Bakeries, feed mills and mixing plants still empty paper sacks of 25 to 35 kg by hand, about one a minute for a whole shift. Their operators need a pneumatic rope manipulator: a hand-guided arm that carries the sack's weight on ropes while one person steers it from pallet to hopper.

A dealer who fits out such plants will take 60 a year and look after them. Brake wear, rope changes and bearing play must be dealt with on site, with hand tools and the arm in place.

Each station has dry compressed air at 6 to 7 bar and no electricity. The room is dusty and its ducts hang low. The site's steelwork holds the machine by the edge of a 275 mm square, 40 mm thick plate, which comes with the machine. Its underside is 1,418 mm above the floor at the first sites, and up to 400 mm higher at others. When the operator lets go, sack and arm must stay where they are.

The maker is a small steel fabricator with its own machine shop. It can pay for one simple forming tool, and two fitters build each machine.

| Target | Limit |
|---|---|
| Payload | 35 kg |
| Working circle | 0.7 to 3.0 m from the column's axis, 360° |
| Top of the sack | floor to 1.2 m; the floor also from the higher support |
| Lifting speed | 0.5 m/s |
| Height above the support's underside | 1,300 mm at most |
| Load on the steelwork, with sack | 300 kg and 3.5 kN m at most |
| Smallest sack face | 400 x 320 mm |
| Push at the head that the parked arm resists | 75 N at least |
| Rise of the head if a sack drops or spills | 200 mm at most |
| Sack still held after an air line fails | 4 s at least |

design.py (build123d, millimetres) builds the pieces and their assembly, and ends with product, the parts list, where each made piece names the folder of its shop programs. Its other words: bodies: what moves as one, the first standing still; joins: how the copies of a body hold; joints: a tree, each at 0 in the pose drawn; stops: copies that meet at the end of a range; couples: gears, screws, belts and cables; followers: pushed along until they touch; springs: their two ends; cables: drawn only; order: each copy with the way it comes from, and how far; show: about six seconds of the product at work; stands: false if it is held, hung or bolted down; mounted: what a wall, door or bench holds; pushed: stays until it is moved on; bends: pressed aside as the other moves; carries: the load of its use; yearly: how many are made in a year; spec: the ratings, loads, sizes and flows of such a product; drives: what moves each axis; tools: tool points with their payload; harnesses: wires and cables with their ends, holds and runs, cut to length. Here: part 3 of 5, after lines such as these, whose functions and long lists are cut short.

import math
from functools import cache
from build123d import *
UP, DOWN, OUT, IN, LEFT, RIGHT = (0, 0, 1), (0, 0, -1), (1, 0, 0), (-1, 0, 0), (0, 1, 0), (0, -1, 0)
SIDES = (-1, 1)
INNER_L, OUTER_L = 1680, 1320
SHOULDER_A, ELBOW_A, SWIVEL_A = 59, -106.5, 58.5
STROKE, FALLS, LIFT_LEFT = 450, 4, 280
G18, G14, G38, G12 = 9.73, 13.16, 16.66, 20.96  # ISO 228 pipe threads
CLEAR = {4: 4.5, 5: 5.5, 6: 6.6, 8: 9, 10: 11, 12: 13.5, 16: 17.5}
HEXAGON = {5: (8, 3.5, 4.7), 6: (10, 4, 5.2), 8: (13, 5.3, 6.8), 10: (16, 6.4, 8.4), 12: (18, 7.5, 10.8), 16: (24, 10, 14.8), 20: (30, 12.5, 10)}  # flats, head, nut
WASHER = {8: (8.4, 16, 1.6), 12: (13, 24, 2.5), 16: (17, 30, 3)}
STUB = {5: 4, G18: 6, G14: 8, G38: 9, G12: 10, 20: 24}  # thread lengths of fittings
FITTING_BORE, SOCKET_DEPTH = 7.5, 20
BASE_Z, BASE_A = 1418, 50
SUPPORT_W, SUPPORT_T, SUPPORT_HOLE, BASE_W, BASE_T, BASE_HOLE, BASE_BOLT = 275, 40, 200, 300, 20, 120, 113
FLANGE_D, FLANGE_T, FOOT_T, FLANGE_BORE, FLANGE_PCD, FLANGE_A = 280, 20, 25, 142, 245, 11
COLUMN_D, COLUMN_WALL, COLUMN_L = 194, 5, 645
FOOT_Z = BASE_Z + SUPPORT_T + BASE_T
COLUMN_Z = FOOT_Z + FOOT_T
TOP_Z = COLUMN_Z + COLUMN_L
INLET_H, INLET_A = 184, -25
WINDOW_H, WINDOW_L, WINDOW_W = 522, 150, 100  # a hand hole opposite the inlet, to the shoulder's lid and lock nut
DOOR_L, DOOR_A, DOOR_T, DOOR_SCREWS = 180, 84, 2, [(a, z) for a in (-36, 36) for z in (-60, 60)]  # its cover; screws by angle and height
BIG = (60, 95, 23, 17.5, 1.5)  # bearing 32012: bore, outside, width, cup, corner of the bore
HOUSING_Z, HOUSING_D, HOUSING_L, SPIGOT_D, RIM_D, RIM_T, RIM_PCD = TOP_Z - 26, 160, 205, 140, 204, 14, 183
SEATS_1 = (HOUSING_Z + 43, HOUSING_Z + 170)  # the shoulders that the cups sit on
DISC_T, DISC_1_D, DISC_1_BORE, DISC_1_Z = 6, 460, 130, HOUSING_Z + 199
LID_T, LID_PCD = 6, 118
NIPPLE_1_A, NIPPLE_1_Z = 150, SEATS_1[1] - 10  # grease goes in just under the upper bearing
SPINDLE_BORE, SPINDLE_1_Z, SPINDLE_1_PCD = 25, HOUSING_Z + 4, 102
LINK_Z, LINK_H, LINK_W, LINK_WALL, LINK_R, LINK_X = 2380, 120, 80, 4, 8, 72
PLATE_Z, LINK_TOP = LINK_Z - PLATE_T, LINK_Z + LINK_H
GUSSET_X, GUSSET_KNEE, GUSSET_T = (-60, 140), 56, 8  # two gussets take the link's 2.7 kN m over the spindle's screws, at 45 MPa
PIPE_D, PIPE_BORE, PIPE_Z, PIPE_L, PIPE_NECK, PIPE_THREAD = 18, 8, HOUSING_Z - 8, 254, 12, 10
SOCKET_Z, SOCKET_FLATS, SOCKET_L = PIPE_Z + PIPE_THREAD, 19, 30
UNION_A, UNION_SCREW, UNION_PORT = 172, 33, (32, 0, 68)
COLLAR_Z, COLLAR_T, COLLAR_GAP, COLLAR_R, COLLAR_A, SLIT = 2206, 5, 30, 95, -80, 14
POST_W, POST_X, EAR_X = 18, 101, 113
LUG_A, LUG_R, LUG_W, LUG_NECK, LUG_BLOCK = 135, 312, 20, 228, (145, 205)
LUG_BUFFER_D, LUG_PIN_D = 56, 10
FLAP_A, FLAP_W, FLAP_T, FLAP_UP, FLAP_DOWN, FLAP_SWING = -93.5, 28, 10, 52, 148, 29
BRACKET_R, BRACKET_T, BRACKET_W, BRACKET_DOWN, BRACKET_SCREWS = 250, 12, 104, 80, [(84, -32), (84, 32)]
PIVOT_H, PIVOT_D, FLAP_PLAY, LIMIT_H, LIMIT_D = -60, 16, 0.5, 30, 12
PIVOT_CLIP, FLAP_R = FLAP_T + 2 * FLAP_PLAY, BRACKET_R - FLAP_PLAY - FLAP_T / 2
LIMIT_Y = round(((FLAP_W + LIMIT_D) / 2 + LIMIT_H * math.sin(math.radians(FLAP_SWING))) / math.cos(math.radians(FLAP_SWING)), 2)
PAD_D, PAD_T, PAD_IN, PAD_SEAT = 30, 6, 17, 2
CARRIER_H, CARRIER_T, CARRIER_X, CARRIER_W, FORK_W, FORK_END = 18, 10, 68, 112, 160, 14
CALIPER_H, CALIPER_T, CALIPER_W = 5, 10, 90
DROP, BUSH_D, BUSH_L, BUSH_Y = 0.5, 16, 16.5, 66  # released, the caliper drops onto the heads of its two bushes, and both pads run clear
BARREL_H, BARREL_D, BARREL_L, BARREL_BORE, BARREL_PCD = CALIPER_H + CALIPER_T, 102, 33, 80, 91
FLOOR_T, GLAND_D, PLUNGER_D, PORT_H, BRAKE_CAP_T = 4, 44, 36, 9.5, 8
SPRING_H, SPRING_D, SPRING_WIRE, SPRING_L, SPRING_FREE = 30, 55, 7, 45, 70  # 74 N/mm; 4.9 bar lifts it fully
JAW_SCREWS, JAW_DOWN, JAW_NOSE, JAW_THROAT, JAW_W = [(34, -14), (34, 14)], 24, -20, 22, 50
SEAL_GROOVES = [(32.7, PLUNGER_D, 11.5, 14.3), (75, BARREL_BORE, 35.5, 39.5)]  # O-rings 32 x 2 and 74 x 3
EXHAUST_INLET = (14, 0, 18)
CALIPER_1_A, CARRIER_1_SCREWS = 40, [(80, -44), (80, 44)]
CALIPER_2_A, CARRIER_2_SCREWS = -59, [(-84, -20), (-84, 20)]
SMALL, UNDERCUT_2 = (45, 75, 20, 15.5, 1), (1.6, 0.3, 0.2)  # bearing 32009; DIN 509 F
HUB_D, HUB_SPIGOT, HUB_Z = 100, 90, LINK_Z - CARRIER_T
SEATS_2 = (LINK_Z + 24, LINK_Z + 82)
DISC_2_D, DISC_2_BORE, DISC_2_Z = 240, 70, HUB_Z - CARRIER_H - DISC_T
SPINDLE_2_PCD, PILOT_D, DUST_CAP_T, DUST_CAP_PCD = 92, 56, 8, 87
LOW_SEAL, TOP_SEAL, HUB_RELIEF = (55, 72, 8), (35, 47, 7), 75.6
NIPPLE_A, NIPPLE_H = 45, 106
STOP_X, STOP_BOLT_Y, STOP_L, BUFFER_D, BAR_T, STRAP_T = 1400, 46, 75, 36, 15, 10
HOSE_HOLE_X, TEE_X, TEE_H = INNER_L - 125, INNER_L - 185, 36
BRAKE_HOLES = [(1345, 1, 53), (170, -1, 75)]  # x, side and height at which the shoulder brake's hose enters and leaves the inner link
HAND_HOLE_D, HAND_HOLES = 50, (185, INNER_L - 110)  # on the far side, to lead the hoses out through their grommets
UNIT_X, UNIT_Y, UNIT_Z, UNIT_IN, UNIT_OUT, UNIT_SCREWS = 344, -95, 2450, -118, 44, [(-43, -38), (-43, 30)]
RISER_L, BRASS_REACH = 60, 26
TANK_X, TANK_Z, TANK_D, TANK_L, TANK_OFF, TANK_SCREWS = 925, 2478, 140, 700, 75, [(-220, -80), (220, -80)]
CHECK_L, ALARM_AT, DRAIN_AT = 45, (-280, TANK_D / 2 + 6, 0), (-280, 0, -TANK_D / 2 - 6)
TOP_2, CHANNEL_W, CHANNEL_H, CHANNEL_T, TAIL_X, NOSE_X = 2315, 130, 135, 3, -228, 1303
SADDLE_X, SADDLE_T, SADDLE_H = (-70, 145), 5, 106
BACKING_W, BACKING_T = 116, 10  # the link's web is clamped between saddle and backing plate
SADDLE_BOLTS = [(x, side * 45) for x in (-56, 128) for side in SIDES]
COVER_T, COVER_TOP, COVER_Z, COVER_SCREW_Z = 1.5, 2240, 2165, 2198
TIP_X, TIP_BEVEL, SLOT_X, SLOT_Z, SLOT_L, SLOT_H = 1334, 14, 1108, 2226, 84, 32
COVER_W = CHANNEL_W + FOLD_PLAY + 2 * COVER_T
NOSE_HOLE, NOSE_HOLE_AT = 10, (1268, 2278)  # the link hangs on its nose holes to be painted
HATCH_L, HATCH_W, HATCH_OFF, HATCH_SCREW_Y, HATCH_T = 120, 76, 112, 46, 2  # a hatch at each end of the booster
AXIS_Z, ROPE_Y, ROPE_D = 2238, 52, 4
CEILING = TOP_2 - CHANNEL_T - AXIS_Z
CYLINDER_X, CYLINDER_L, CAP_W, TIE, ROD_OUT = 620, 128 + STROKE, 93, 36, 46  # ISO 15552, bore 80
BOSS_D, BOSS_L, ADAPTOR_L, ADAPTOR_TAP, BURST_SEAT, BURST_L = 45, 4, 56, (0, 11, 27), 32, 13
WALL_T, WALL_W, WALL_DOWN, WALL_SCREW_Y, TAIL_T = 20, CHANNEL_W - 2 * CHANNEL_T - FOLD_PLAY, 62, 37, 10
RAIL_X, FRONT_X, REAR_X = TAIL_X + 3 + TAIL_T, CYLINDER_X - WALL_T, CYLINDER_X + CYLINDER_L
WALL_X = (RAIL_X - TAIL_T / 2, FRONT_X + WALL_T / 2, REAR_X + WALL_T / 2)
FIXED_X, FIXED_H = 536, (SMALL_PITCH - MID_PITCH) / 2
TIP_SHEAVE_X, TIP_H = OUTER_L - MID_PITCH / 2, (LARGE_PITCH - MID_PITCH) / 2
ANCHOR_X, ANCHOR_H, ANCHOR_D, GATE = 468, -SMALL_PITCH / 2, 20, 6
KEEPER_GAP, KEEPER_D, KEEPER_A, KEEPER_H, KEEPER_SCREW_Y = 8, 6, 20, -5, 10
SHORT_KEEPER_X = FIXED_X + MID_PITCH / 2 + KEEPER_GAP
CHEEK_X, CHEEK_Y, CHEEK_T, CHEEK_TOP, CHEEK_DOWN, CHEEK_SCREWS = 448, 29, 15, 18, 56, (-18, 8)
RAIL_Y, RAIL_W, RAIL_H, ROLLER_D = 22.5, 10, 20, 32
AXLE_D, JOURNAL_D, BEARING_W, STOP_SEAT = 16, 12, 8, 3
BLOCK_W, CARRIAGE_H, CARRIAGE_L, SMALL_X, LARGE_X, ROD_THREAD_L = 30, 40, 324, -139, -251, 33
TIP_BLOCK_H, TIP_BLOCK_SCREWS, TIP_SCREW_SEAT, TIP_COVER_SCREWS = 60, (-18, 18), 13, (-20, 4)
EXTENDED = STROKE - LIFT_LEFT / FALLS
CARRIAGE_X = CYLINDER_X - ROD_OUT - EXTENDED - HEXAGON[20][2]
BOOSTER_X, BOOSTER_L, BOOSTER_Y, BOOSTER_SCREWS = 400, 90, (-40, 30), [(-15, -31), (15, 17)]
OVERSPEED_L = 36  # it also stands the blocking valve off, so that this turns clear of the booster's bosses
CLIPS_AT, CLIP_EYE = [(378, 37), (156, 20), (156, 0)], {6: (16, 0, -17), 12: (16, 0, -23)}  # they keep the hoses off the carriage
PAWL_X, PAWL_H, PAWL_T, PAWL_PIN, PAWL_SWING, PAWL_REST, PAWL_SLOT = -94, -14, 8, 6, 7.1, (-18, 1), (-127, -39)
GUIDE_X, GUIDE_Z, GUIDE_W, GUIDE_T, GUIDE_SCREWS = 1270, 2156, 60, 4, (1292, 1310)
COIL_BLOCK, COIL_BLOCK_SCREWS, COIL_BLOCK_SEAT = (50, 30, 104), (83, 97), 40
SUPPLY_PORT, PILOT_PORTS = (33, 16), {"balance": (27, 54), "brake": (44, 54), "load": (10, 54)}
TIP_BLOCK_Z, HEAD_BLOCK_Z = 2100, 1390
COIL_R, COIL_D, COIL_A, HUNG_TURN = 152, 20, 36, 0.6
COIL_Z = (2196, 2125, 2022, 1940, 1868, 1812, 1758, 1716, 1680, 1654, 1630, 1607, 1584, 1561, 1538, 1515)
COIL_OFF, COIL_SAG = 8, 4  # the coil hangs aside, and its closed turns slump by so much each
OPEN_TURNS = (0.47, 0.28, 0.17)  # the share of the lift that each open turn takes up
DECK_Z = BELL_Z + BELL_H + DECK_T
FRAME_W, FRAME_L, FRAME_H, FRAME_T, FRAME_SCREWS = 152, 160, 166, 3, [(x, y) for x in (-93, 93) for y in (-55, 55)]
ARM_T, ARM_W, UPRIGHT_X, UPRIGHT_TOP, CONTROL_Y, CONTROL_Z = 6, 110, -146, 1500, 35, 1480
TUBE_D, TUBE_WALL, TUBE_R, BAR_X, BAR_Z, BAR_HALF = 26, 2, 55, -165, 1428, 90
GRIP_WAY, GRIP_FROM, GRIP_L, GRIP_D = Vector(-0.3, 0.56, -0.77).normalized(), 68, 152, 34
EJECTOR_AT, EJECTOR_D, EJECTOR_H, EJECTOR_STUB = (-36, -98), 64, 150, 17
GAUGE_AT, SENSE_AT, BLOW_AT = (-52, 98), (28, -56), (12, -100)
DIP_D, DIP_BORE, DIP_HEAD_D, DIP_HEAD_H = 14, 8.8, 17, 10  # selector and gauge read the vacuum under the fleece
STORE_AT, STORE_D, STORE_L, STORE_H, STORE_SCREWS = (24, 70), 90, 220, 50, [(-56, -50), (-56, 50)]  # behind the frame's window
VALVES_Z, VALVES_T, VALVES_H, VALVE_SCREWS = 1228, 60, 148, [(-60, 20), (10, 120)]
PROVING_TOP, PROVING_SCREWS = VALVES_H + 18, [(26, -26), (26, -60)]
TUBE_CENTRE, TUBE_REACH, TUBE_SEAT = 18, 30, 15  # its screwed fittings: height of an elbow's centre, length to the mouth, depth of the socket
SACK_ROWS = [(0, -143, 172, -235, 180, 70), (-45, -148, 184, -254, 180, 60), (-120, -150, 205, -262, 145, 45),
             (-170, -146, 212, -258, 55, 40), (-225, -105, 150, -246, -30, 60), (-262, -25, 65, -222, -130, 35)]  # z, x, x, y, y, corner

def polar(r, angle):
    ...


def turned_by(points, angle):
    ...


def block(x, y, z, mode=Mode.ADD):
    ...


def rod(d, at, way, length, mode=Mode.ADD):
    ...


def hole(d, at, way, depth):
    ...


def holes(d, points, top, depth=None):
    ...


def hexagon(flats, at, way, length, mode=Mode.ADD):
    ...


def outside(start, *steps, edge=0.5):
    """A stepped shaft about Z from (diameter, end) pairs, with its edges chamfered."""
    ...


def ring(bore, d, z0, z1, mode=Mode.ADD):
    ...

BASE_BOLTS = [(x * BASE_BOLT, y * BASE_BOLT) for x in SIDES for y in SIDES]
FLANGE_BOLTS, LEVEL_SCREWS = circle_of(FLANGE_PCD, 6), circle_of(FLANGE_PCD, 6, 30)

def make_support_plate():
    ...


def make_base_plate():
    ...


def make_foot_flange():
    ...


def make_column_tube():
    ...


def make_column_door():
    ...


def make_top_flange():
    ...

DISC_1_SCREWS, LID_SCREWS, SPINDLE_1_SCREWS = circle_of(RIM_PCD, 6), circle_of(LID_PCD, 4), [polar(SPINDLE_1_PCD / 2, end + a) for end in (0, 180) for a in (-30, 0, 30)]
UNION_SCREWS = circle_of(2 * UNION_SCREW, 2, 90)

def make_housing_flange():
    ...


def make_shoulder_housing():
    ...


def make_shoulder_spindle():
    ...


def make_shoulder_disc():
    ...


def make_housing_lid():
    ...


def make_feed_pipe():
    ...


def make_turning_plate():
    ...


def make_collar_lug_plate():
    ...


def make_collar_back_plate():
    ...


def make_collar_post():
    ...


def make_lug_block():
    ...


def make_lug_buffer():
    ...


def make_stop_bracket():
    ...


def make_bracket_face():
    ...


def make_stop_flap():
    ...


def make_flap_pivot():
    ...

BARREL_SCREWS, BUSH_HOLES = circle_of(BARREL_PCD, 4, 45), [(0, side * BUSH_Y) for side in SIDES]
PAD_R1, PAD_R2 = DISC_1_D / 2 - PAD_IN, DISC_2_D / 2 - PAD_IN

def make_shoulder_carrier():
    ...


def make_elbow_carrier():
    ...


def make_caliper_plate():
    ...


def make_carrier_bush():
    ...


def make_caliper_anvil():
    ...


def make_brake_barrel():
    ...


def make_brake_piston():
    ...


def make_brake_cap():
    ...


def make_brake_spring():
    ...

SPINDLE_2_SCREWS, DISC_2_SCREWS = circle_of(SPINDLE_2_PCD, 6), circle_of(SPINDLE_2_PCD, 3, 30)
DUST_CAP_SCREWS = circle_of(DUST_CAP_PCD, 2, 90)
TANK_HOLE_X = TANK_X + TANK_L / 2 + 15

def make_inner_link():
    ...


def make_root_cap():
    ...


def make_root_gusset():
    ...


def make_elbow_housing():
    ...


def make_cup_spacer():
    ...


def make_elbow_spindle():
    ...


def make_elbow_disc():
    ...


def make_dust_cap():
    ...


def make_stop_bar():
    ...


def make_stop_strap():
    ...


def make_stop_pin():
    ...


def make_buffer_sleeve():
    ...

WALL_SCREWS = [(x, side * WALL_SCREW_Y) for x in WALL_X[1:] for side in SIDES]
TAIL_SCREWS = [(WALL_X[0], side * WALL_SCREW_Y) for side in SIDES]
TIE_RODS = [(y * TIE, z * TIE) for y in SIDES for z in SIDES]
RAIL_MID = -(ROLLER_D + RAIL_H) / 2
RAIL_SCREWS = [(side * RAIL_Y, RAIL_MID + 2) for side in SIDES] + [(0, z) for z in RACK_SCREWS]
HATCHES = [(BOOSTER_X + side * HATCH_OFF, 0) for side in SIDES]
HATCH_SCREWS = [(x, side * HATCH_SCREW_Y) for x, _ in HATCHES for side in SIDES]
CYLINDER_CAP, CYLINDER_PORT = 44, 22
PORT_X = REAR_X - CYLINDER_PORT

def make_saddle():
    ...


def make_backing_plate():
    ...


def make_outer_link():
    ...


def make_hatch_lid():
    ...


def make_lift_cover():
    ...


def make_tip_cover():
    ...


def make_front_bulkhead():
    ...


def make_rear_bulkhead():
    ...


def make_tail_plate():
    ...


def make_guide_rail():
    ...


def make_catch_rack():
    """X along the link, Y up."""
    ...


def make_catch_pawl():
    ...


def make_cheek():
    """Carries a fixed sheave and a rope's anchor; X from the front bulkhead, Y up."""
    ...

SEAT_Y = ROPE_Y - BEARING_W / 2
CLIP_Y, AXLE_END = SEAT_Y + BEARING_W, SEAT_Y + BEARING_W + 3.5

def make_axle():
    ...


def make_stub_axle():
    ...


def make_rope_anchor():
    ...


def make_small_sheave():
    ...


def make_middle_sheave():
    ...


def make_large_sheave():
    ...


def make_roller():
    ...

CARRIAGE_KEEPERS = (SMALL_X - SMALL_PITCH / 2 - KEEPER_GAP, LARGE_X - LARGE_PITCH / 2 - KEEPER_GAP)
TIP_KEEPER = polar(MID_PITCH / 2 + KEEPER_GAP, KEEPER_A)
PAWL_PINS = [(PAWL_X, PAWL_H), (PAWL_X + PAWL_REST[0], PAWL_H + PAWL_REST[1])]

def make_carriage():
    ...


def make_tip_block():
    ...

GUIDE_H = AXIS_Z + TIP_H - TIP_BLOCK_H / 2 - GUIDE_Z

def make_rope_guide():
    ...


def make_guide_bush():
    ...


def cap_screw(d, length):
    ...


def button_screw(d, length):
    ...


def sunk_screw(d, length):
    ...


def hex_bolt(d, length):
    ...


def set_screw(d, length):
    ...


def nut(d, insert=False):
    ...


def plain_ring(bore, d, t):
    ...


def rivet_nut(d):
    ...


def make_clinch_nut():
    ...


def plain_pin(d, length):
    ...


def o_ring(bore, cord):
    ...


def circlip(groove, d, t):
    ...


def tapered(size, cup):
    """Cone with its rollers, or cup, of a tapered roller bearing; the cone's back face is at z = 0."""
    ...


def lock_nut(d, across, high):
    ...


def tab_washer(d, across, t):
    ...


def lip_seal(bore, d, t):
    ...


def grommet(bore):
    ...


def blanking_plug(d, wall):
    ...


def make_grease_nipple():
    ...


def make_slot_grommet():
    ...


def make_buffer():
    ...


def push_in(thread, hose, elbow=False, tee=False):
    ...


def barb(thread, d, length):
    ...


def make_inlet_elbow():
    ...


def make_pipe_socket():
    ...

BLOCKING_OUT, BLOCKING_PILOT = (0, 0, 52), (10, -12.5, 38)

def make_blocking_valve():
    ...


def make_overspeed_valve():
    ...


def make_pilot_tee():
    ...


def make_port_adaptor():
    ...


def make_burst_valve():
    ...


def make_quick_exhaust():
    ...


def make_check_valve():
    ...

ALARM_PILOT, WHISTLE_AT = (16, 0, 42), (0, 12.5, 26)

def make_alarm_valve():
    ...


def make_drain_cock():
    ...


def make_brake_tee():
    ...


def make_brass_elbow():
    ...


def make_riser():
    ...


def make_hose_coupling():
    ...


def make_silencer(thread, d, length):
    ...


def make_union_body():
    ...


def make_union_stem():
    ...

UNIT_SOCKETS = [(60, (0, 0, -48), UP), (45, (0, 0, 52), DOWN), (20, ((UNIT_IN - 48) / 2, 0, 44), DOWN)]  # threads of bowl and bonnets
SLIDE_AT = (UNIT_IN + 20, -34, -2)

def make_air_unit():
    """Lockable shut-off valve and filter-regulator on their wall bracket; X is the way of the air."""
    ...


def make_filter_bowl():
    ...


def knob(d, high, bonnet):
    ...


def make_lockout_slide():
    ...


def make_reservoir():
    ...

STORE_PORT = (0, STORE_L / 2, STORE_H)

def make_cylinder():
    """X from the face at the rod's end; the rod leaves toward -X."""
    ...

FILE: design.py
def make_piston_rod():
    """X from the rod's shoulder."""
    back = ROD_OUT + CYLINDER_L - CYLINDER_CAP
    with BuildPart() as piston:
        rod(20, (0, 0, 0), IN, 40)
        rod(25, (0, 0, 0), OUT, back)
        rod(79.94, (back, 0, 0), IN, CYLINDER_L - 2 * CYLINDER_CAP - STROKE)
    return piston.part


BOOSTER_PORTS = {"supply": (-65, 0, -28, 12), "coil": (65, -29, -12, 12), "pilot": (60, 22, -28, 6)}  # x, y, z, hose
BOOSTER_OUT, BOOSTER_VENT = (BOOSTER_L / 2, -5, -20), (-BOOSTER_L / 2, -26, -20)


def make_booster():
    with BuildPart() as valve:
        block((-BOOSTER_L / 2, BOOSTER_L / 2), BOOSTER_Y, (-40, 0))
        fillet(valve.edges().filter_by(Axis.Z), 4)
        rod(50, (0, 0, -40), DOWN, 8)
        holes(5, BOOSTER_SCREWS, 0, 15)
        hole(G14, BOOSTER_OUT, IN, 20)
        hole(G18, BOOSTER_VENT, OUT, 30)
        for *at, hose in BOOSTER_PORTS.values():
            rod(hose + 6, at, (-at[0], 0, 0), abs(at[0]) - BOOSTER_L / 2 + 2)
            hole(min(hose, FITTING_BORE), at, (-at[0], 0, 0), abs(at[0]) - 25)
        block((-27, 27), (-22, 6), (-34, -8), Mode.SUBTRACT)
    return valve.part


VALVE_PORTS = {"supply": ((VALVES_T, -108, 14), OUT, G38), "balance": ((28, 36, VALVES_H), UP, 6), "lever": ((12, 36, VALVES_H), UP, 6), "speed": ((44, 36, VALVES_H), UP, 6),
               "presence": ((12, 18, VALVES_H), UP, 6), "brake": ((44, 18, VALVES_H), UP, 6), "store": ((30, 46, 27), LEFT, G14),
               "ejector": ((30, -130, 107), RIGHT, G14), "vacuum": ((0, -120, 12), IN, 6), "blow-off": ((0, -100, 10), IN, 6)}
PROVING_PORTS = {"load": (14, -8, PROVING_TOP), "grip": (36, -8, PROVING_TOP), "release": (36, -78, PROVING_TOP)}


def make_valve_block():
    """Ejector valve, vacuum-piloted selector, and release valve with its interlock; X from the frame's leg."""
    with BuildPart() as valves:
        block((0, VALVES_T), (-130, 46), (0, VALVES_H))
        chamfer(valves.edges().filter_by(Axis.Y).group_by(Axis.Z)[-1].sort_by(Axis.X)[-1], 10)
        for z in (34, 68, 102):
            block((VALVES_T, VALVES_T + 14), (-97, -23), (z, z + 26))
            rod(18, (VALVES_T + 14, -60, z + 13), OUT, 5)
        for y, z in VALVE_SCREWS:
            hole(CLEAR[5], (0, y, z), OUT, VALVES_T)
        for at, way, d in VALVE_PORTS.values():
            hole(d, at, -Vector(way), 12)
        holes(4, PROVING_SCREWS, VALVES_H, 10)
    return valves.part


def make_proving_valve():
    """On the valve block: it passes the load line on, and the two buttons' lines only while that line stands over 1 bar."""
    with BuildPart() as valve:
        block((4, 48), (-88, 2), (VALVES_H, PROVING_TOP))
        fillet(valve.edges().filter_by(Axis.Z), 4)
        rod(10, (18, -88, VALVES_H + 9), RIGHT, 8)  # its sealed setting screw
        for at in PROVING_PORTS.values():
            hole(6, at, DOWN, 12)
        holes(CLEAR[4], PROVING_SCREWS, PROVING_TOP)
    return valve.part


def make_regulator():
    with BuildPart() as regulator:
        block((-20, 20), (-20, 20), (0, 12))
        outside(12, (34, 18), (28, 34), edge=2)
    return regulator.part


EJECTOR_EXHAUST, EJECTOR_FEED = (0, EJECTOR_D / 2, 100), (0, -EJECTOR_D / 2, EJECTOR_H - 20)


def make_ejector():
    with BuildPart() as ejector:
        outside(-EJECTOR_STUB, (G12, 0), (EJECTOR_D, EJECTOR_H), edge=1.5)
        rod(30, EJECTOR_EXHAUST, RIGHT, 12)
        hole(15, (0, 0, -EJECTOR_STUB), UP, EJECTOR_H)
        hole(G12, EJECTOR_EXHAUST, RIGHT, EJECTOR_D / 2)
        rod(20, EJECTOR_FEED, LEFT, 12)
        hole(G14, EJECTOR_FEED, LEFT, 12)
        hole(8, EJECTOR_FEED, LEFT, EJECTOR_D / 2)
    return ejector.part


def make_gauge():
    with BuildPart() as gauge:
        outside(-STUB[G18], (G18, 0), (12, 60))
        hexagon(14, (0, 0, 0), UP, 8)
        rod(36, (0, 10, 72), RIGHT, 22)
        hole(32, (0, -12, 72), LEFT, 2)
    return gauge.part


def make_panel_valve(knob_d, knob_l, guarded=False):
    with BuildPart() as valve:
        outside(-ARM_T - 12, (12, -ARM_T), (G38, 0), (26, 6), (knob_d, 6 + knob_l), edge=0.8)
        hole(6, (0, 0, -ARM_T - 12), UP, 10)
        if guarded:
            ring(knob_d + 2, 26, 3, 8 + knob_l)
    return valve.part


LEVER_PIVOT, LEVER_SCREW, LEVER_OPEN, LEVER_PORTS = (36, 0, -8), (-23, 7, -16), 24, [(30, side * 7, -30) for side in SIDES]


def make_lever_valve():
    """Clamped on the handlebar above a grip; Z runs along the grip."""
    with BuildPart() as valve:
        rod(38, (0, 0, -2), DOWN, 28)
        block((0, 46), (-14, 14), (-30, -2))
        block((-29, 0), (-7, 7), (-24, -8))
        hole(TUBE_D, (0, 0, 0), DOWN, 30)
        block((-29, 0), (-0.75, 0.75), (-30, -2), Mode.SUBTRACT)
        hole(CLEAR[4], LEVER_SCREW, RIGHT, 7)
        hole(4, LEVER_SCREW, RIGHT, 14)
        block((26, 46), (-9.2, 9.2), (-17, -2), Mode.SUBTRACT)
        rod(5, (LEVER_PIVOT[0], -14, LEVER_PIVOT[2]), LEFT, 28)
        for at in LEVER_PORTS:
            hole(6, at, UP, 9)
    return valve.part


def make_lever():
    with BuildPart() as lever:
        rod(14, (0, -9, 0), LEFT, 18)
        block((-3, 3), (-9, 9), (0, 20))
        with BuildSketch(Plane.YZ):
            with Locations((0, 48)):
                RectangleRounded(32, 70, 8)
        extrude(amount=3, both=True)
        hole(5.1, (0, -9, 0), LEFT, 18)
    return lever.part


def make_grip():
    with BuildPart() as grip:
        outside(0, (GRIP_D, GRIP_L), edge=2.5)
        hole(TUBE_D - 0.8, (0, 0, 0), UP, GRIP_L - 5)
    return grip.part


def make_sack():
    with BuildPart() as sack:
        for z, x0, x1, y0, y1, corner in SACK_ROWS:
            with BuildSketch(Plane.XY.offset(z)):
                with Locations(((x0 + x1) / 2, (y0 + y1) / 2)):
                    RectangleRounded(x1 - x0, y1 - y0, corner)
        loft()
        with BuildSketch():  # the fold of its end
            Polygon((-22, -290), (30, -290), (4, -244), align=None)
        extrude(amount=-230, mode=Mode.SUBTRACT)
    return sack.part


# ---------------------------------------------------------------- places
WORLD = Location()
BASE, FLANGES, INLET = Rot(0, 0, BASE_A), Rot(0, 0, FLANGE_A), Rot(0, 0, INLET_A)
DOOR = INLET * Rot(0, 0, 180) * Pos(0, 0, COLUMN_Z + WINDOW_H)
ARM = Rot(0, 0, SHOULDER_A)
ELBOW = ARM * Pos(INNER_L, 0, 0)
FORE = ELBOW * Rot(0, 0, ELBOW_A)
LIFT = FORE * Pos(0, 0, AXIS_Z)
HANG = FORE * Pos(OUTER_L, 0, 0)
HEAD = HANG * Rot(0, 0, SWIVEL_A)
COLLAR = Rot(0, 0, COLLAR_A) * Pos(0, 0, COLLAR_Z)
FLAP = ARM * Rot(0, 0, FLAP_A) * Pos(0, 0, LINK_Z)
UNION = ARM * Rot(0, 0, UNION_A) * Pos(0, 0, LINK_Z)
UNIT = ARM * Pos(UNIT_X, UNIT_Y, UNIT_Z)
TANK = ARM * Pos(TANK_X, LINK_W / 2 + TANK_OFF, TANK_Z)
CALIPERS = [ARM * Rot(0, 0, CALIPER_1_A) * Pos(PAD_R1, 0, DISC_1_Z + DISC_T), ELBOW * Rot(0, 0, CALIPER_2_A) * Pos(PAD_R2, 0, DISC_2_Z + DISC_T)]
BARRELS = [at * Pos(0, 0, BARREL_H) for at in CALIPERS]
BOOSTER = LIFT * Pos(BOOSTER_X, 0, CEILING)
COIL_BLOCKS = [FORE * Pos(REAR_X + WALL_T, 0, TIP_BLOCK_Z), HEAD * Pos(UPRIGHT_X + ARM_T, 0, HEAD_BLOCK_Z)]
DECK, VALVES = HEAD * Pos(0, 0, DECK_Z), HEAD * Pos(FRAME_W / 2, 0, VALVES_Z)
EJECTOR, STORE = DECK * Pos(*EJECTOR_AT), DECK * Pos(*STORE_AT)
CLIPS = [LIFT * Pos(x, y, CEILING) for x, y in CLIPS_AT]


def on(frame, at, way=UP, across=None):
    """The place at a point of a frame, with Z along way and X across."""
    return frame * Location(Plane(at, x_dir=across, z_dir=way))


def each(frame, points, z, way=UP):
    return [on(frame, (x, y, z), way) for x, y in points]


def point(frame, at):
    return [round(v, 3) for v in (frame * Pos(*at)).position]


def heading(frame, way):
    return [round(v, 6) for v in ((frame * Pos(*way)).position - frame.position).normalized()]


def coil_port(k, side, port, across=None):
    return on(COIL_BLOCKS[k], (port[0], side * COIL_BLOCK[1] / 2, port[1]), (0, side, 0), across)


def coil_point(turn, rise=0):
    """A point of the hose coil, so many turns below its first."""
    k = min(max(int(2 * turn), 0), len(COIL_Z) - 2)
    z = COIL_Z[k] + (COIL_Z[k + 1] - COIL_Z[k]) * (2 * turn - k) if turn > 0.5 else COIL_Z[0] - (COIL_Z[0] - COIL_Z[1]) * (2 * turn) ** 2
    aside = COIL_OFF * min(1, 2 * turn / HUNG_TURN - 1) + COIL_SAG * max(0, turn - HUNG_TURN - len(OPEN_TURNS))
    return Vector(*polar(COIL_R, COIL_A - 360 * turn), z + rise) + Vector(aside, aside)


def coil_way(turn):
    return coil_point(turn + 0.02) - coil_point(turn - 0.02)


DOOR_SEATS = [on(DOOR, (*polar(COLUMN_D / 2 + DOOR_T, a), z), polar(1, a)) for a, z in DOOR_SCREWS]
NIPPLES = [on(ELBOW, (*polar(HUB_D / 2, NIPPLE_A), LINK_Z + NIPPLE_H), polar(1, NIPPLE_A)),
           on(Rot(0, 0, NIPPLE_1_A - FLANGE_A), (HOUSING_D / 2, 0, NIPPLE_1_Z), OUT)]
CARRIER_SEATS = each(ARM, turned_by(CARRIER_1_SCREWS, CALIPER_1_A), PLATE_Z, DOWN) + each(ELBOW, CARRIER_2_SCREWS, LINK_Z, DOWN)
BUSHES = [p for at in BARRELS for p in each(at, BUSH_HOLES, 0)]
EXHAUSTS = [on(at, (BARREL_D / 2, 0, PORT_H), OUT, UP) for at in BARRELS]
TEE = on(ARM, (TEE_X, LINK_W / 2, LINK_Z + TEE_H), LEFT, IN)
BRAKE_GROMMETS = [on(ARM, (x, side * LINK_W / 2, LINK_Z + z), (0, side, 0)) for x, side, z in BRAKE_HOLES]
CHECK, ALARM = on(TANK, (-TANK_L / 2, 0, 0), IN, LEFT), on(TANK, ALARM_AT, LEFT, IN)
OVERSPEED, ADAPTOR = on(BOOSTER, BOOSTER_OUT, OUT, UP), on(LIFT, (PORT_X, -CAP_W / 2, 0), RIGHT, DOWN)
BLOCKING = OVERSPEED * Pos(0, 0, OVERSPEED_L)
HEAD_ELBOW = on(VALVES, VALVE_PORTS["supply"][0], OUT, UP)
HEAD_CHECK = on(HEAD_ELBOW, (BRASS_REACH, 0, BRASS_REACH), OUT)
TUBE_ELBOWS = [on(STORE, STORE_PORT, LEFT, OUT), on(EJECTOR, EJECTOR_FEED, RIGHT, OUT), on(VALVES, VALVE_PORTS["ejector"][0], RIGHT, IN)]
TUBE_FITTING = on(VALVES, VALVE_PORTS["store"][0], LEFT)
STORE_BEND = (VALVE_PORTS["store"][0][0], STORE_AT[1] + STORE_PORT[1] + TUBE_CENTRE, VALVE_PORTS["store"][0][2])  # from the valve block's origin
LUG = COLLAR * Pos(*polar(FLAP_R, LUG_A))
EYES = each(HANG, [(0, side * ROPE_Y) for side in SIDES], GUIDE_Z)
SIDE_NUTS = [on(ARM, (UNIT_X + x, -LINK_W / 2, UNIT_Z + z), RIGHT) for x, z in UNIT_SCREWS] + [on(TANK, (x, -TANK_OFF, z), LEFT) for x, z in TANK_SCREWS] + [TEE]
AXLES = [(CARRIAGE_X + SMALL_X, 0), (CARRIAGE_X + LARGE_X, 0), (TIP_SHEAVE_X, TIP_H), (FIXED_X, FIXED_H)]
HUBS = [on(LIFT, (x, 0, z), (0, side, 0), OUT) for x, z in AXLES for side in SIDES]
ANCHORS = [on(LIFT, (ANCHOR_X, 0, ANCHOR_H), (0, side, 0), (side, 0, 0)) for side in SIDES]
CHEEK_MID = [side * (CHEEK_Y + CHEEK_T / 2) for side in SIDES]
KEEPERS = [(CARRIAGE_X + x, KEEPER_H) for x in CARRIAGE_KEEPERS] + [(TIP_SHEAVE_X + TIP_KEEPER[0], TIP_H + TIP_KEEPER[1])]
GRIPS = [on(HEAD, Vector(BAR_X, side * BAR_HALF, BAR_Z) + (way := Vector(GRIP_WAY.X, side * GRIP_WAY.Y, GRIP_WAY.Z)) * GRIP_FROM, way, way.cross(way.cross(Vector(UP)))) for side in SIDES]
LOW_ELBOW = on(UNIT, (UNIT_IN, 0, 0), IN, UP)
RISER = on(LOW_ELBOW, (BRASS_REACH, 0, BRASS_REACH), OUT, UP)
HIGH_ELBOW = RISER * Pos(0, 0, RISER_L)
COUPLING = on(HIGH_ELBOW, (BRASS_REACH, 0, BRASS_REACH), OUT)
PLUG = on(WORLD, (-40, -330, 10), LEFT)  # the mains hose hangs to the floor
LACED_TURNS = (0.29, 0.35, 1.1, 2.1, 2.45, 3.13, 4.2, 5.18, 6.1, 7.1, 7.22, 7.25)
COIL_TIES = [HANG * Pos(coil_point(HUNG_TURN + k)) for k in range(len(OPEN_TURNS) + 1)]
FITTINGS = {  # place, thread, hose, elbow
    "Inlet elbow-1": (on(INLET, (COLUMN_D / 2, 0, COLUMN_Z + INLET_H), OUT, (0, -1, -1.1)), 20, 12, True),
    "Union outlet-1": (on(UNION, UNION_PORT, OUT), G12, 16, False),
    "Unit outlet-1": (on(UNIT, (UNIT_OUT, 0, 0), OUT, DOWN), G38, 12, True),
    "Feed tee-1": (CHECK * Pos(0, 0, CHECK_L), G38, 12, True),
    "Reservoir outlet-1": (on(TANK, (TANK_L / 2, 0, 0), OUT, RIGHT), G38, 12, True),
    "Brake inlet-1": (on(EXHAUSTS[0], EXHAUST_INLET, OUT, (0, -2, -1)), G18, 10, True),
    "Elbow brake inlet-1": (on(EXHAUSTS[1], EXHAUST_INLET, OUT, (0, 2, -1)), G18, 8, True),
    "Port elbow-1": (on(ADAPTOR, (0, 0, ADAPTOR_L), UP, RIGHT), G38, 10, True),
    "Pilot tee-1": (on(BLOCKING, BLOCKING_PILOT, RIGHT, UP), 5, 6, True),
    "Coil inlet-1": (coil_port(0, -1, SUPPLY_PORT), G12, 12, False),
    "Coil outlet-1": (coil_port(1, 1, SUPPLY_PORT, (1, 0, 0.7)), G12, 14, True),
    **{f"Pilot elbow-{n}": (coil_port(0, -1, PILOT_PORTS[line], UP), 5, 6, True) for n, line in enumerate(("balance", "brake"), 1)},
    **{f"Pilot fitting-{n}": (coil_port(1, 1, PILOT_PORTS[line]), 5, 6, False) for n, line in enumerate(("balance", "brake", "load"), 1)},
    "Pilot fitting-4": (coil_port(0, -1, PILOT_PORTS["load"]), 5, 6, False),
    "Pilot fitting-5": (on(ADAPTOR, ADAPTOR_TAP, LEFT), 5, 6, False),
    "Valve inlet-1": (HEAD_CHECK * Pos(0, 0, CHECK_L), G38, 14, False),
    "Sense fitting-1": (on(DECK, (*SENSE_AT, DIP_HEAD_H)), G18, 6, False),
    "Blow-off elbow-1": (on(DECK, (*BLOW_AT, 0), UP, OUT), G18, 6, True),
}


def fitted(name, **more):
    at, thread, hose, elbow = FITTINGS[name]
    return at * push_in(thread, hose, elbow, **more)


def copies(piece, places):
    return [at * piece for at in places]


if __name__ == "__main__":
    assembly = Compound(children=[
        BASE * Pos(0, 0, BASE_Z) * make_support_plate(),  # Support plate-1
        BASE * Pos(0, 0, BASE_Z + SUPPORT_T) * make_base_plate(),  # Base plate-1
        *copies(plain_ring(*WASHER[16]), each(BASE, BASE_BOLTS, FOOT_Z)),  # Base washer
        *copies(hex_bolt(16, 90), each(BASE, BASE_BOLTS, FOOT_Z + WASHER[16][2])),  # Base bolt

        *copies(nut(16, True), each(BASE, BASE_BOLTS, BASE_Z, DOWN)),  # Base nut
        BASE * Pos(0, 0, FOOT_Z) * make_foot_flange(),  # Foot flange-1
        *copies(cap_screw(12, 30), each(BASE, FLANGE_BOLTS, COLUMN_Z - 12.5)),  # Foot screw
        INLET * Pos(0, 0, COLUMN_Z) * make_column_tube(),  # Column tube-1
        DOOR * make_column_door(),  # Column door-1
        *copies(button_screw(6, 12), DOOR_SEATS),  # Door screw
        FLANGES * Pos(0, 0, TOP_Z) * make_top_flange(),  # Top flange-1
        FITTINGS["Inlet elbow-1"][0] * make_inlet_elbow(),  # Inlet elbow-1
        on(INLET, (math.sqrt((COLUMN_D / 2 - COLUMN_WALL) ** 2 - HEXAGON[20][0] ** 2 / 4), 0, COLUMN_Z + INLET_H), IN, UP) * nut(20),  # Inlet nut-1
        PLUG * barb(G14, 20, 45),  # Mains plug-1
        FLANGES * Pos(0, 0, TOP_Z + FLANGE_T) * make_housing_flange(),  # Housing flange-1
        *copies(hex_bolt(12, 60), each(FLANGES, FLANGE_BOLTS, TOP_Z + 2 * FLANGE_T)),  # Flange bolt
        *copies(nut(12, True), each(FLANGES, FLANGE_BOLTS, TOP_Z, DOWN)),  # Flange nut
        *copies(set_screw(10, 20), each(FLANGES, LEVEL_SCREWS, TOP_Z + 2 * FLANGE_T)),  # Levelling screw
        Rot(0, 0, -FLANGE_A) * Pos(0, 0, HOUSING_Z) * make_shoulder_housing(),  # Shoulder housing-1
        Rot(0, 0, -FLANGE_A) * Pos(0, 0, DISC_1_Z) * make_shoulder_disc(),  # Shoulder disc-1
        *copies(cap_screw(6, 20), each(Rot(0, 0, -FLANGE_A), DISC_1_SCREWS, DISC_1_Z - RIM_T, DOWN)),  # Shoulder disc screw
        *copies(tapered(BIG, True), bearings := [Pos(0, 0, SEATS_1[0] - BIG[2]), on(WORLD, (0, 0, SEATS_1[1] + BIG[2]), DOWN)]),  # Shoulder bearing cup
        *copies(tapered(BIG, False), bearings),  # Shoulder bearing cone
        Pos(0, 0, HOUSING_Z + HOUSING_L - 10) * lip_seal(75, BIG[1], 10),  # Shoulder seal-1
        ARM * Pos(0, 0, SPINDLE_1_Z) * make_shoulder_spindle(),  # Shoulder spindle-1
        ARM * Pos(0, 0, SEATS_1[0] - BIG[2] - 1.5) * tab_washer(BIG[0], 73, 1.5),  # Shoulder tab washer-1
        Pos(0, 0, SEATS_1[0] - BIG[2] - 12.5) * lock_nut(60, 80, 11),  # Shoulder lock nut-1
        Rot(0, 0, -FLANGE_A) * Pos(0, 0, HOUSING_Z - LID_T) * make_housing_lid(),  # Housing lid-1
        *copies(cap_screw(6, 16), each(Rot(0, 0, -FLANGE_A), LID_SCREWS, HOUSING_Z - LID_T, DOWN)),  # Lid screw
        Pos(0, 0, PIPE_Z) * make_feed_pipe(),  # Feed pipe-1
        Rot(0, 0, -FLANGE_A) * Pos(0, 0, SOCKET_Z) * make_pipe_socket(),  # Pipe socket-1
        UNION * make_union_stem(),  # Union stem-1
        UNION * make_union_body(),  # Union body-1
        *copies(cap_screw(5, 16), each(UNION, UNION_SCREWS, 6)),  # Union screw
        fitted("Union outlet-1"),  # Union outlet-1
        *copies(make_collar_lug_plate(), [COLLAR * Pos(0, 0, z) for z in (0, COLLAR_T + COLLAR_GAP)]),  # Collar lug plate
        *copies(make_collar_back_plate(), [COLLAR * Pos(0, 0, z) * Rot(0, 0, 180) for z in (0, COLLAR_T + COLLAR_GAP)]),  # Collar back plate
        *copies(make_collar_post(), [COLLAR * Pos(x * POST_X, y * ((SLIT + POST_W) / 2 + 2), COLLAR_T) for y in (1, -1) for x in SIDES]),  # Collar post
        COLLAR * Rot(0, 0, LUG_A) * Pos(LUG_BLOCK[0], 0, COLLAR_T) * make_lug_block(),  # Lug block-1
        LUG * Pos(0, 0, COLLAR_T + 0.5) * make_lug_buffer(),  # Lug buffer-1
        LUG * plain_pin(LUG_PIN_D, COLLAR_GAP + 2 * COLLAR_T),  # Lug pin-1
        *copies(cap_screw(8, 65), [on(COLLAR, (x * POST_X, -SLIT / 2 - POST_W - 2, COLLAR_T + COLLAR_GAP / 2), RIGHT) for x in SIDES]),  # Collar screw
        *copies(nut(8, True), [on(COLLAR, (x * POST_X, SLIT / 2 + POST_W + 2, COLLAR_T + COLLAR_GAP / 2), LEFT) for x in SIDES]),  # Collar nut
        ARM * Pos(0, 0, PLATE_Z) * make_turning_plate(),  # Turning plate-1
        *copies(cap_screw(12, 40), each(ARM, SPINDLE_1_SCREWS, LINK_Z)),  # Shoulder screw
        ARM * Pos(0, 0, LINK_Z) * make_inner_link(),  # Inner link-1
        on(ARM, (LINK_X, 0, LINK_Z + LINK_H / 2), IN, LEFT) * make_root_cap(),  # Root cap-1
        *copies(make_root_gusset(), [on(ARM, (0, y, LINK_Z), RIGHT, OUT) for y in (-LINK_W / 2, LINK_W / 2 + GUSSET_T)]),  # Root gusset
        FLAP * make_stop_bracket(),  # Stop bracket-1
        on(FLAP, (BRACKET_R, 0, 0), OUT, LEFT) * make_bracket_face(),  # Bracket face-1
        *copies(hex_bolt(12, 30), each(FLAP, BRACKET_SCREWS, BRACKET_T)),  # Bracket bolt
        on(FLAP, (BRACKET_R - FLAP_T - FLAP_PLAY, 0, PIVOT_H), OUT, LEFT) * make_stop_flap(),  # Stop flap-1
        on(FLAP, (BRACKET_R, 0, PIVOT_H), OUT) * make_flap_pivot(),  # Flap pivot-1
        on(FLAP, (BRACKET_R - PIVOT_CLIP, 0, PIVOT_H), IN) * circlip(15.2, 20, 1),  # Pivot circlip-1
        *copies(plain_pin(LIMIT_D, 22), [on(FLAP, (BRACKET_R + BRACKET_T, side * LIMIT_Y, PIVOT_H + LIMIT_H), IN) for side in SIDES]),  # Limit pin
        ARM * Rot(0, 0, CALIPER_1_A) * Pos(0, 0, PLATE_Z - CARRIER_T) * make_shoulder_carrier(),  # Shoulder carrier-1
        ELBOW * Pos(0, 0, HUB_Z) * make_elbow_carrier(),  # Elbow carrier-1
        *copies(make_carrier_bush(), BUSHES),  # Carrier bush
        *copies(cap_screw(8, 25), [at * Pos(0, 0, BUSH_L) for at in BUSHES]),  # Bush screw
        *copies(cap_screw(8, 25), [at * Pos(0, 0, CARRIER_T) for at in CARRIER_SEATS]),  # Carrier screw
        *copies(rivet_nut(8), CARRIER_SEATS[2:]),  # Carrier rivet nut
        *copies(make_caliper_plate(), [at * Pos(0, 0, CALIPER_H) for at in CALIPERS]),  # Caliper plate
        *copies(make_caliper_anvil(), CALIPERS),  # Caliper anvil
        *copies(cap_screw(8, 30), [p for at in CALIPERS for p in each(at, JAW_SCREWS, 8.5 - JAW_DOWN, DOWN)]),  # Anvil screw
        *copies(plain_pin(PAD_D, PAD_T), [at * Pos(0, 0, -DISC_T - PAD_T) for at in CALIPERS]),  # Fixed pad
        *copies(plain_pin(PAD_D, PAD_T), CALIPERS),  # Brake pad
        *copies(make_brake_barrel(), BARRELS),  # Brake barrel
        *copies(make_brake_piston(), CALIPERS),  # Brake piston
        *copies(o_ring(32, 2), [at * Pos(0, 0, sum(SEAL_GROOVES[0][2:]) / 2) for at in CALIPERS]),  # Rod seal
        *copies(o_ring(74, 3), [at * Pos(0, 0, sum(SEAL_GROOVES[1][2:]) / 2) for at in CALIPERS]),  # Piston seal
        *copies(make_brake_spring(), [at * Pos(0, 0, SPRING_H) for at in CALIPERS]),  # Brake spring
        *copies(make_brake_cap(), [at * Pos(0, 0, BARREL_L) for at in BARRELS]),  # Brake cap
        *copies(cap_screw(5, 50), [p for at in BARRELS for p in each(at, BARREL_SCREWS, BARREL_L + BRAKE_CAP_T)]),  # Barrel screw
        *copies(make_quick_exhaust(), EXHAUSTS),  # Quick exhaust
        fitted("Brake inlet-1"),  # Brake inlet-1
        fitted("Elbow brake inlet-1"),  # Elbow brake inlet-1
        TEE * make_brake_tee(),  # Brake tee-1
        TEE * Pos(0, 0, 5) * cap_screw(6, 20),  # Tee screw-1
        *copies(grommet(10), BRAKE_GROMMETS),  # Brake grommet
        *copies(blanking_plug(HAND_HOLE_D, LINK_WALL), [on(ARM, (x, LINK_W / 2, LINK_Z + LINK_H / 2), LEFT) for x in HAND_HOLES]),  # Hand hole plug
        *copies(rivet_nut(6), SIDE_NUTS),  # Rivet nut
        UNIT * make_air_unit(),  # Air unit-1
        UNIT * make_filter_bowl(),  # Filter bowl-1
        UNIT * Pos(UNIT_SOCKETS[1][1]) * knob(54, 92, 45),  # Regulator knob-1
        UNIT * Pos(UNIT_SOCKETS[2][1]) * knob(60, 58, 20),  # Shut-off knob-1
        UNIT * Pos(SLIDE_AT) * make_lockout_slide(),  # Lockout slide-1
        *copies(cap_screw(6, 20), [at * Pos(0, 0, 5) for at in SIDE_NUTS[:2]]),  # Unit screw
        *copies(make_brass_elbow(), [LOW_ELBOW, HIGH_ELBOW]),  # Brass elbow
        RISER * make_riser(),  # Riser-1
        COUPLING * make_hose_coupling(),  # Hose coupling-1
        fitted("Unit outlet-1"),  # Unit outlet-1
        TANK * make_reservoir(),  # Reservoir-1
        *copies(cap_screw(6, 20), [at * Pos(0, 0, 3) for at in SIDE_NUTS[2:4]]),  # Reservoir screw
        CHECK * make_check_valve(),  # Check valve-1
        fitted("Feed tee-1", tee=True),  # Feed tee-1
        ALARM * make_alarm_valve(),  # Alarm valve-1
        on(ALARM, WHISTLE_AT, LEFT) * make_silencer(G18, 16, 50),  # Whistle-1
        on(TANK, DRAIN_AT, DOWN) * make_drain_cock(),  # Drain cock-1
        fitted("Reservoir outlet-1"),  # Reservoir outlet-1
        *copies(grommet(12), [on(ARM, (TANK_HOLE_X, LINK_W / 2, TANK_Z), LEFT), on(ARM, (HOSE_HOLE_X, 0, LINK_TOP))]),  # Grommet
        ELBOW * Pos(0, 0, HUB_Z) * make_elbow_housing(),  # Elbow housing-1
        *copies(make_grease_nipple(), NIPPLES),  # Grease nipple
        ELBOW * Pos(0, 0, SEATS_2[0]) * make_cup_spacer(),  # Cup spacer-1
        *copies(tapered(SMALL, True), bearings := [ELBOW * Pos(0, 0, SEATS_2[0] - SMALL[2]), on(ELBOW, (0, 0, SEATS_2[1] + SMALL[2]), DOWN)]),  # Elbow bearing cup
        *copies(tapered(SMALL, False), bearings),  # Elbow bearing cone
        on(ELBOW, (0, 0, HUB_Z + 9), DOWN) * lip_seal(*LOW_SEAL),  # Elbow seal-1
        FORE * Pos(0, 0, TOP_2 + SADDLE_T) * make_elbow_spindle(),  # Elbow spindle-1
        FORE * Pos(0, 0, SEATS_2[1] + SMALL[2]) * tab_washer(SMALL[0], 56, 1.25),  # Elbow tab washer-1
        ELBOW * Pos(0, 0, SEATS_2[1] + SMALL[2] + 1.25) * lock_nut(45, 65, 10),  # Elbow lock nut-1
        ELBOW * Pos(0, 0, LINK_TOP) * make_dust_cap(),  # Dust cap-1
        ELBOW * Pos(0, 0, LINK_TOP + DUST_CAP_T - TOP_SEAL[2]) * lip_seal(*TOP_SEAL),  # Cap seal-1
        *copies(button_screw(5, 16), each(ELBOW, DUST_CAP_SCREWS, LINK_TOP + DUST_CAP_T)),  # Dust cap screw
        FORE * Pos(0, 0, DISC_2_Z) * make_elbow_disc(),  # Elbow disc-1
        *copies(cap_screw(8, 16), each(FORE, DISC_2_SCREWS, DISC_2_Z + DISC_T)),  # Elbow disc screw
        ARM * Pos(STOP_X, 0, LINK_Z - BAR_T) * make_stop_bar(),  # Stop bar-1
        ARM * Pos(STOP_X, 0, LINK_TOP) * make_stop_strap(),  # Stop strap-1
        *copies(hex_bolt(8, 160), each(ARM, bolts := [(STOP_X, side * STOP_BOLT_Y) for side in SIDES], LINK_TOP + STRAP_T)),  # Stop bolt
        *copies(nut(8, True), each(ARM, bolts, LINK_Z - BAR_T, DOWN)),  # Stop nut
        ARM * Pos(STOP_X, 0, LINK_Z - BAR_T) * make_stop_pin(),  # Stop pin-1
        ARM * Pos(STOP_X, 0, LINK_Z - BAR_T - STOP_L) * make_buffer_sleeve(),  # Buffer sleeve-1
        FORE * Pos(0, 0, TOP_2) * make_saddle(),  # Saddle-1
        FORE * Pos(0, 0, TOP_2) * make_outer_link(),  # Outer link-1
        on(LIFT, (0, 0, CEILING), DOWN, OUT) * make_backing_plate(),  # Backing plate-1
        *copies(hex_bolt(8, 16), each(FORE, SADDLE_BOLTS, TOP_2 + SADDLE_T)),  # Saddle bolt
        *copies(sunk_screw(10, 30), each(LIFT, SPINDLE_2_SCREWS, CEILING - BACKING_T, DOWN)),  # Elbow screw
        on(FORE, (SLOT_X, -CHANNEL_W / 2, SLOT_Z), RIGHT, OUT) * make_slot_grommet(),  # Slot grommet-1
        *copies(blanking_plug(NOSE_HOLE, CHANNEL_T), [on(FORE, (NOSE_HOLE_AT[0], side * CHANNEL_W / 2, NOSE_HOLE_AT[1]), (0, side, 0)) for side in SIDES]),  # Nose plug
        *copies(make_clinch_nut(), each(LIFT, HATCH_SCREWS, CEILING, DOWN)),  # Hatch nut
        *copies(make_hatch_lid(), each(FORE, HATCHES, TOP_2)),  # Hatch lid
        *copies(button_screw(5, 10), each(FORE, HATCH_SCREWS, TOP_2 + HATCH_T)),  # Hatch screw
        FORE * Pos(0, 0, COVER_Z) * make_lift_cover(),  # Lift cover-1
        *copies(button_screw(5, 12), [on(FORE, (x, side * COVER_W / 2, COVER_SCREW_Z), (0, side, 0)) for side in SIDES for x in WALL_X]),  # Cover screw
        FORE * Pos(TIP_X, 0, COVER_Z) * make_tip_cover(),  # Tip cover-1
        *copies(button_screw(5, 10), [on(LIFT, (TIP_X + COVER_T, 0, TIP_H + z), OUT) for z in TIP_COVER_SCREWS]),  # Tip cover screw
        on(LIFT, (FRONT_X, 0, 0), OUT, LEFT) * make_front_bulkhead(),  # Front bulkhead-1
        on(LIFT, (REAR_X, 0, 0), OUT, LEFT) * make_rear_bulkhead(),  # Rear bulkhead-1
        on(LIFT, (RAIL_X - TAIL_T, 0, 0), OUT, LEFT) * make_tail_plate(),  # Tail plate-1
        *copies(button_screw(8, 16), each(FORE, WALL_SCREWS, TOP_2)),  # Bulkhead screw
        *copies(button_screw(5, 10), each(FORE, TAIL_SCREWS, TOP_2)),  # Tail screw
        on(LIFT, (RAIL_X, 0, 0), OUT) * make_buffer(),  # Stroke buffer-1
        LIFT * Pos(CYLINDER_X, 0, 0) * make_cylinder(),  # Lift cylinder-1
        LIFT * Pos(CYLINDER_X - ROD_OUT - EXTENDED, 0, 0) * make_piston_rod(),  # Piston rod-1
        *copies(cap_screw(10, 25), [on(LIFT, (x, y, z), way) for x, way in ((FRONT_X + 10.5, IN), (REAR_X + WALL_T - 10.5, OUT)) for y, z in TIE_RODS]),  # Cylinder screw
        ADAPTOR * make_port_adaptor(),  # Port adaptor-1
        ADAPTOR * Pos(0, 0, BURST_SEAT) * make_burst_valve(),  # Burst valve-1
        fitted("Port elbow-1"),  # Port elbow-1
        on(LIFT, (CYLINDER_X + CYLINDER_PORT, 0, -CAP_W / 2), DOWN) * make_silencer(G38, 20, 18),  # Cylinder silencer-1
        on(LIFT, (CARRIAGE_X, 0, 0), OUT) * nut(20),  # Rod nut-1
        LIFT * Pos(CARRIAGE_X, 0, 0) * make_carriage(),  # Carriage-1
        on(LIFT, (CARRIAGE_X + PAWL_X, PAWL_T / 2, PAWL_H), RIGHT, OUT) * make_catch_pawl(),  # Catch pawl-1
        *copies(plain_pin(PAWL_PIN, BLOCK_W), [on(LIFT, (CARRIAGE_X + x, -BLOCK_W / 2, z), LEFT) for x, z in PAWL_PINS]),  # Pawl pin
        on(LIFT, (0, PAWL_T / 2, 0), RIGHT, OUT) * make_catch_rack(),  # Catch rack-1
        *copies(make_guide_rail(), [LIFT * Pos(RAIL_X, side * RAIL_Y, RAIL_MID) for side in SIDES]),  # Guide rail
        *copies(cap_screw(5, 25), [on(LIFT, (CYLINDER_X - 5.5, y, z), OUT) for y, z in RAIL_SCREWS]),  # Rail screw
        *copies(cap_screw(5, 16), [on(LIFT, (RAIL_X - TAIL_T + 5.5, y, z), IN) for y, z in RAIL_SCREWS]),  # Rail end screw
        *copies(make_cheek(), [on(LIFT, (FRONT_X, y + CHEEK_T / 2, 0), RIGHT, OUT) for y in CHEEK_MID]),  # Cheek
        *copies(cap_screw(6, 25), [on(LIFT, (CYLINDER_X - 6.5, y, z), OUT) for y in CHEEK_MID for z in CHEEK_SCREWS]),  # Cheek screw
        LIFT * Pos(TIP_SHEAVE_X, 0, TIP_H) * make_tip_block(),  # Tip block-1
        *copies(cap_screw(8, 25), [on(LIFT, (REAR_X + TIP_SCREW_SEAT, 0, TIP_H + z), IN) for z in TIP_BLOCK_SCREWS]),  # Tip block screw
        FORE * Pos(0, 0, GUIDE_Z) * make_rope_guide(),  # Rope guide-1
        *copies(cap_screw(6, 16), each(FORE, [(x, 0) for x in GUIDE_SCREWS], GUIDE_Z + GUIDE_H - GUIDE_T, DOWN)),  # Guide screw
        *copies(make_guide_bush(), EYES),  # Guide bush
        *copies(circlip(19, 23.2, 1.2), [at * Pos(0, 0, GUIDE_T + 0.2) for at in EYES]),  # Guide circlip
        *copies(make_axle(), HUBS[0:6:2]),  # Axle
        *copies(make_stub_axle(), HUBS[6:]),  # Stub axle
        *copies(make_rope_anchor(), ANCHORS),  # Rope anchor
        *copies(plain_ring(ROPE_D, 9, 12), [on(LIFT, (ANCHOR_X + STOP_SEAT, side * ROPE_Y, ANCHOR_H), OUT) for side in SIDES]),  # Rope stop
        *copies(set_screw(4, 8), [at * Pos(0, GATE, AXLE_END - 1) for at in ANCHORS]),  # Gate screw
        *copies(set_screw(6, 10), [LIFT * Pos(x, y, z + AXLE_D / 2 + 9.98) for (x, z), y in zip(AXLES + AXLES[3:], [0, 0, 0] + CHEEK_MID)]),  # Axle screw
        *copies(set_screw(6, 10), [on(LIFT, (ANCHOR_X - AXLE_D / 2 - 9.98, y, ANCHOR_H), IN) for y in CHEEK_MID]),  # Anchor screw
        *copies(make_roller(), HUBS[:4]),  # Roller
        *copies(make_small_sheave(), [at * Pos(0, 0, ROPE_Y) for at in HUBS[:2]]),  # Small sheave
        *copies(make_large_sheave(), [at * Pos(0, 0, ROPE_Y) for at in HUBS[2:4]]),  # Large sheave
        *copies(make_middle_sheave(), [at * Pos(0, 0, ROPE_Y) for at in HUBS[4:]]),  # Middle sheave
        *copies(plain_ring(JOURNAL_D, 17.1, BEARING_W), [at * Pos(0, 0, SEAT_Y) for at in HUBS]),  # Sheave bearing inner ring
        *copies(plain_ring(17.6, 28, BEARING_W), [at * Pos(0, 0, SEAT_Y) for at in HUBS]),  # Sheave bearing outer ring
        *copies(circlip(11.5, 16, 1), [at * Pos(0, 0, CLIP_Y) for at in HUBS]),  # Axle circlip
        *copies(plain_pin(KEEPER_D, 120), [on(LIFT, (x, -60, z), LEFT) for x, z in KEEPERS]),  # Rope keeper
        *copies(set_screw(4, 8), [on(LIFT, (x, y, z + way[2] * (KEEPER_D / 2 + 7.98)), way) for (x, z), y, way in zip(KEEPERS, (KEEPER_SCREW_Y, KEEPER_SCREW_Y, 0), (DOWN, DOWN, UP))]),  # Keeper screw
        *copies(set_screw(KEEPER_D, 30), [on(LIFT, (SHORT_KEEPER_X, side * (CHEEK_Y + 30), KEEPER_H), (0, side, 0)) for side in SIDES]),  # Short keeper
        BOOSTER * make_booster(),  # Booster-1
        OVERSPEED * make_overspeed_valve(),  # Overspeed valve-1
        BLOCKING * make_blocking_valve(),  # Blocking valve-1
        FITTINGS["Pilot tee-1"][0] * make_pilot_tee(),  # Pilot tee-1
        on(BOOSTER, BOOSTER_VENT, IN) * make_silencer(G18, 14, 20),  # Lowering throttle-1
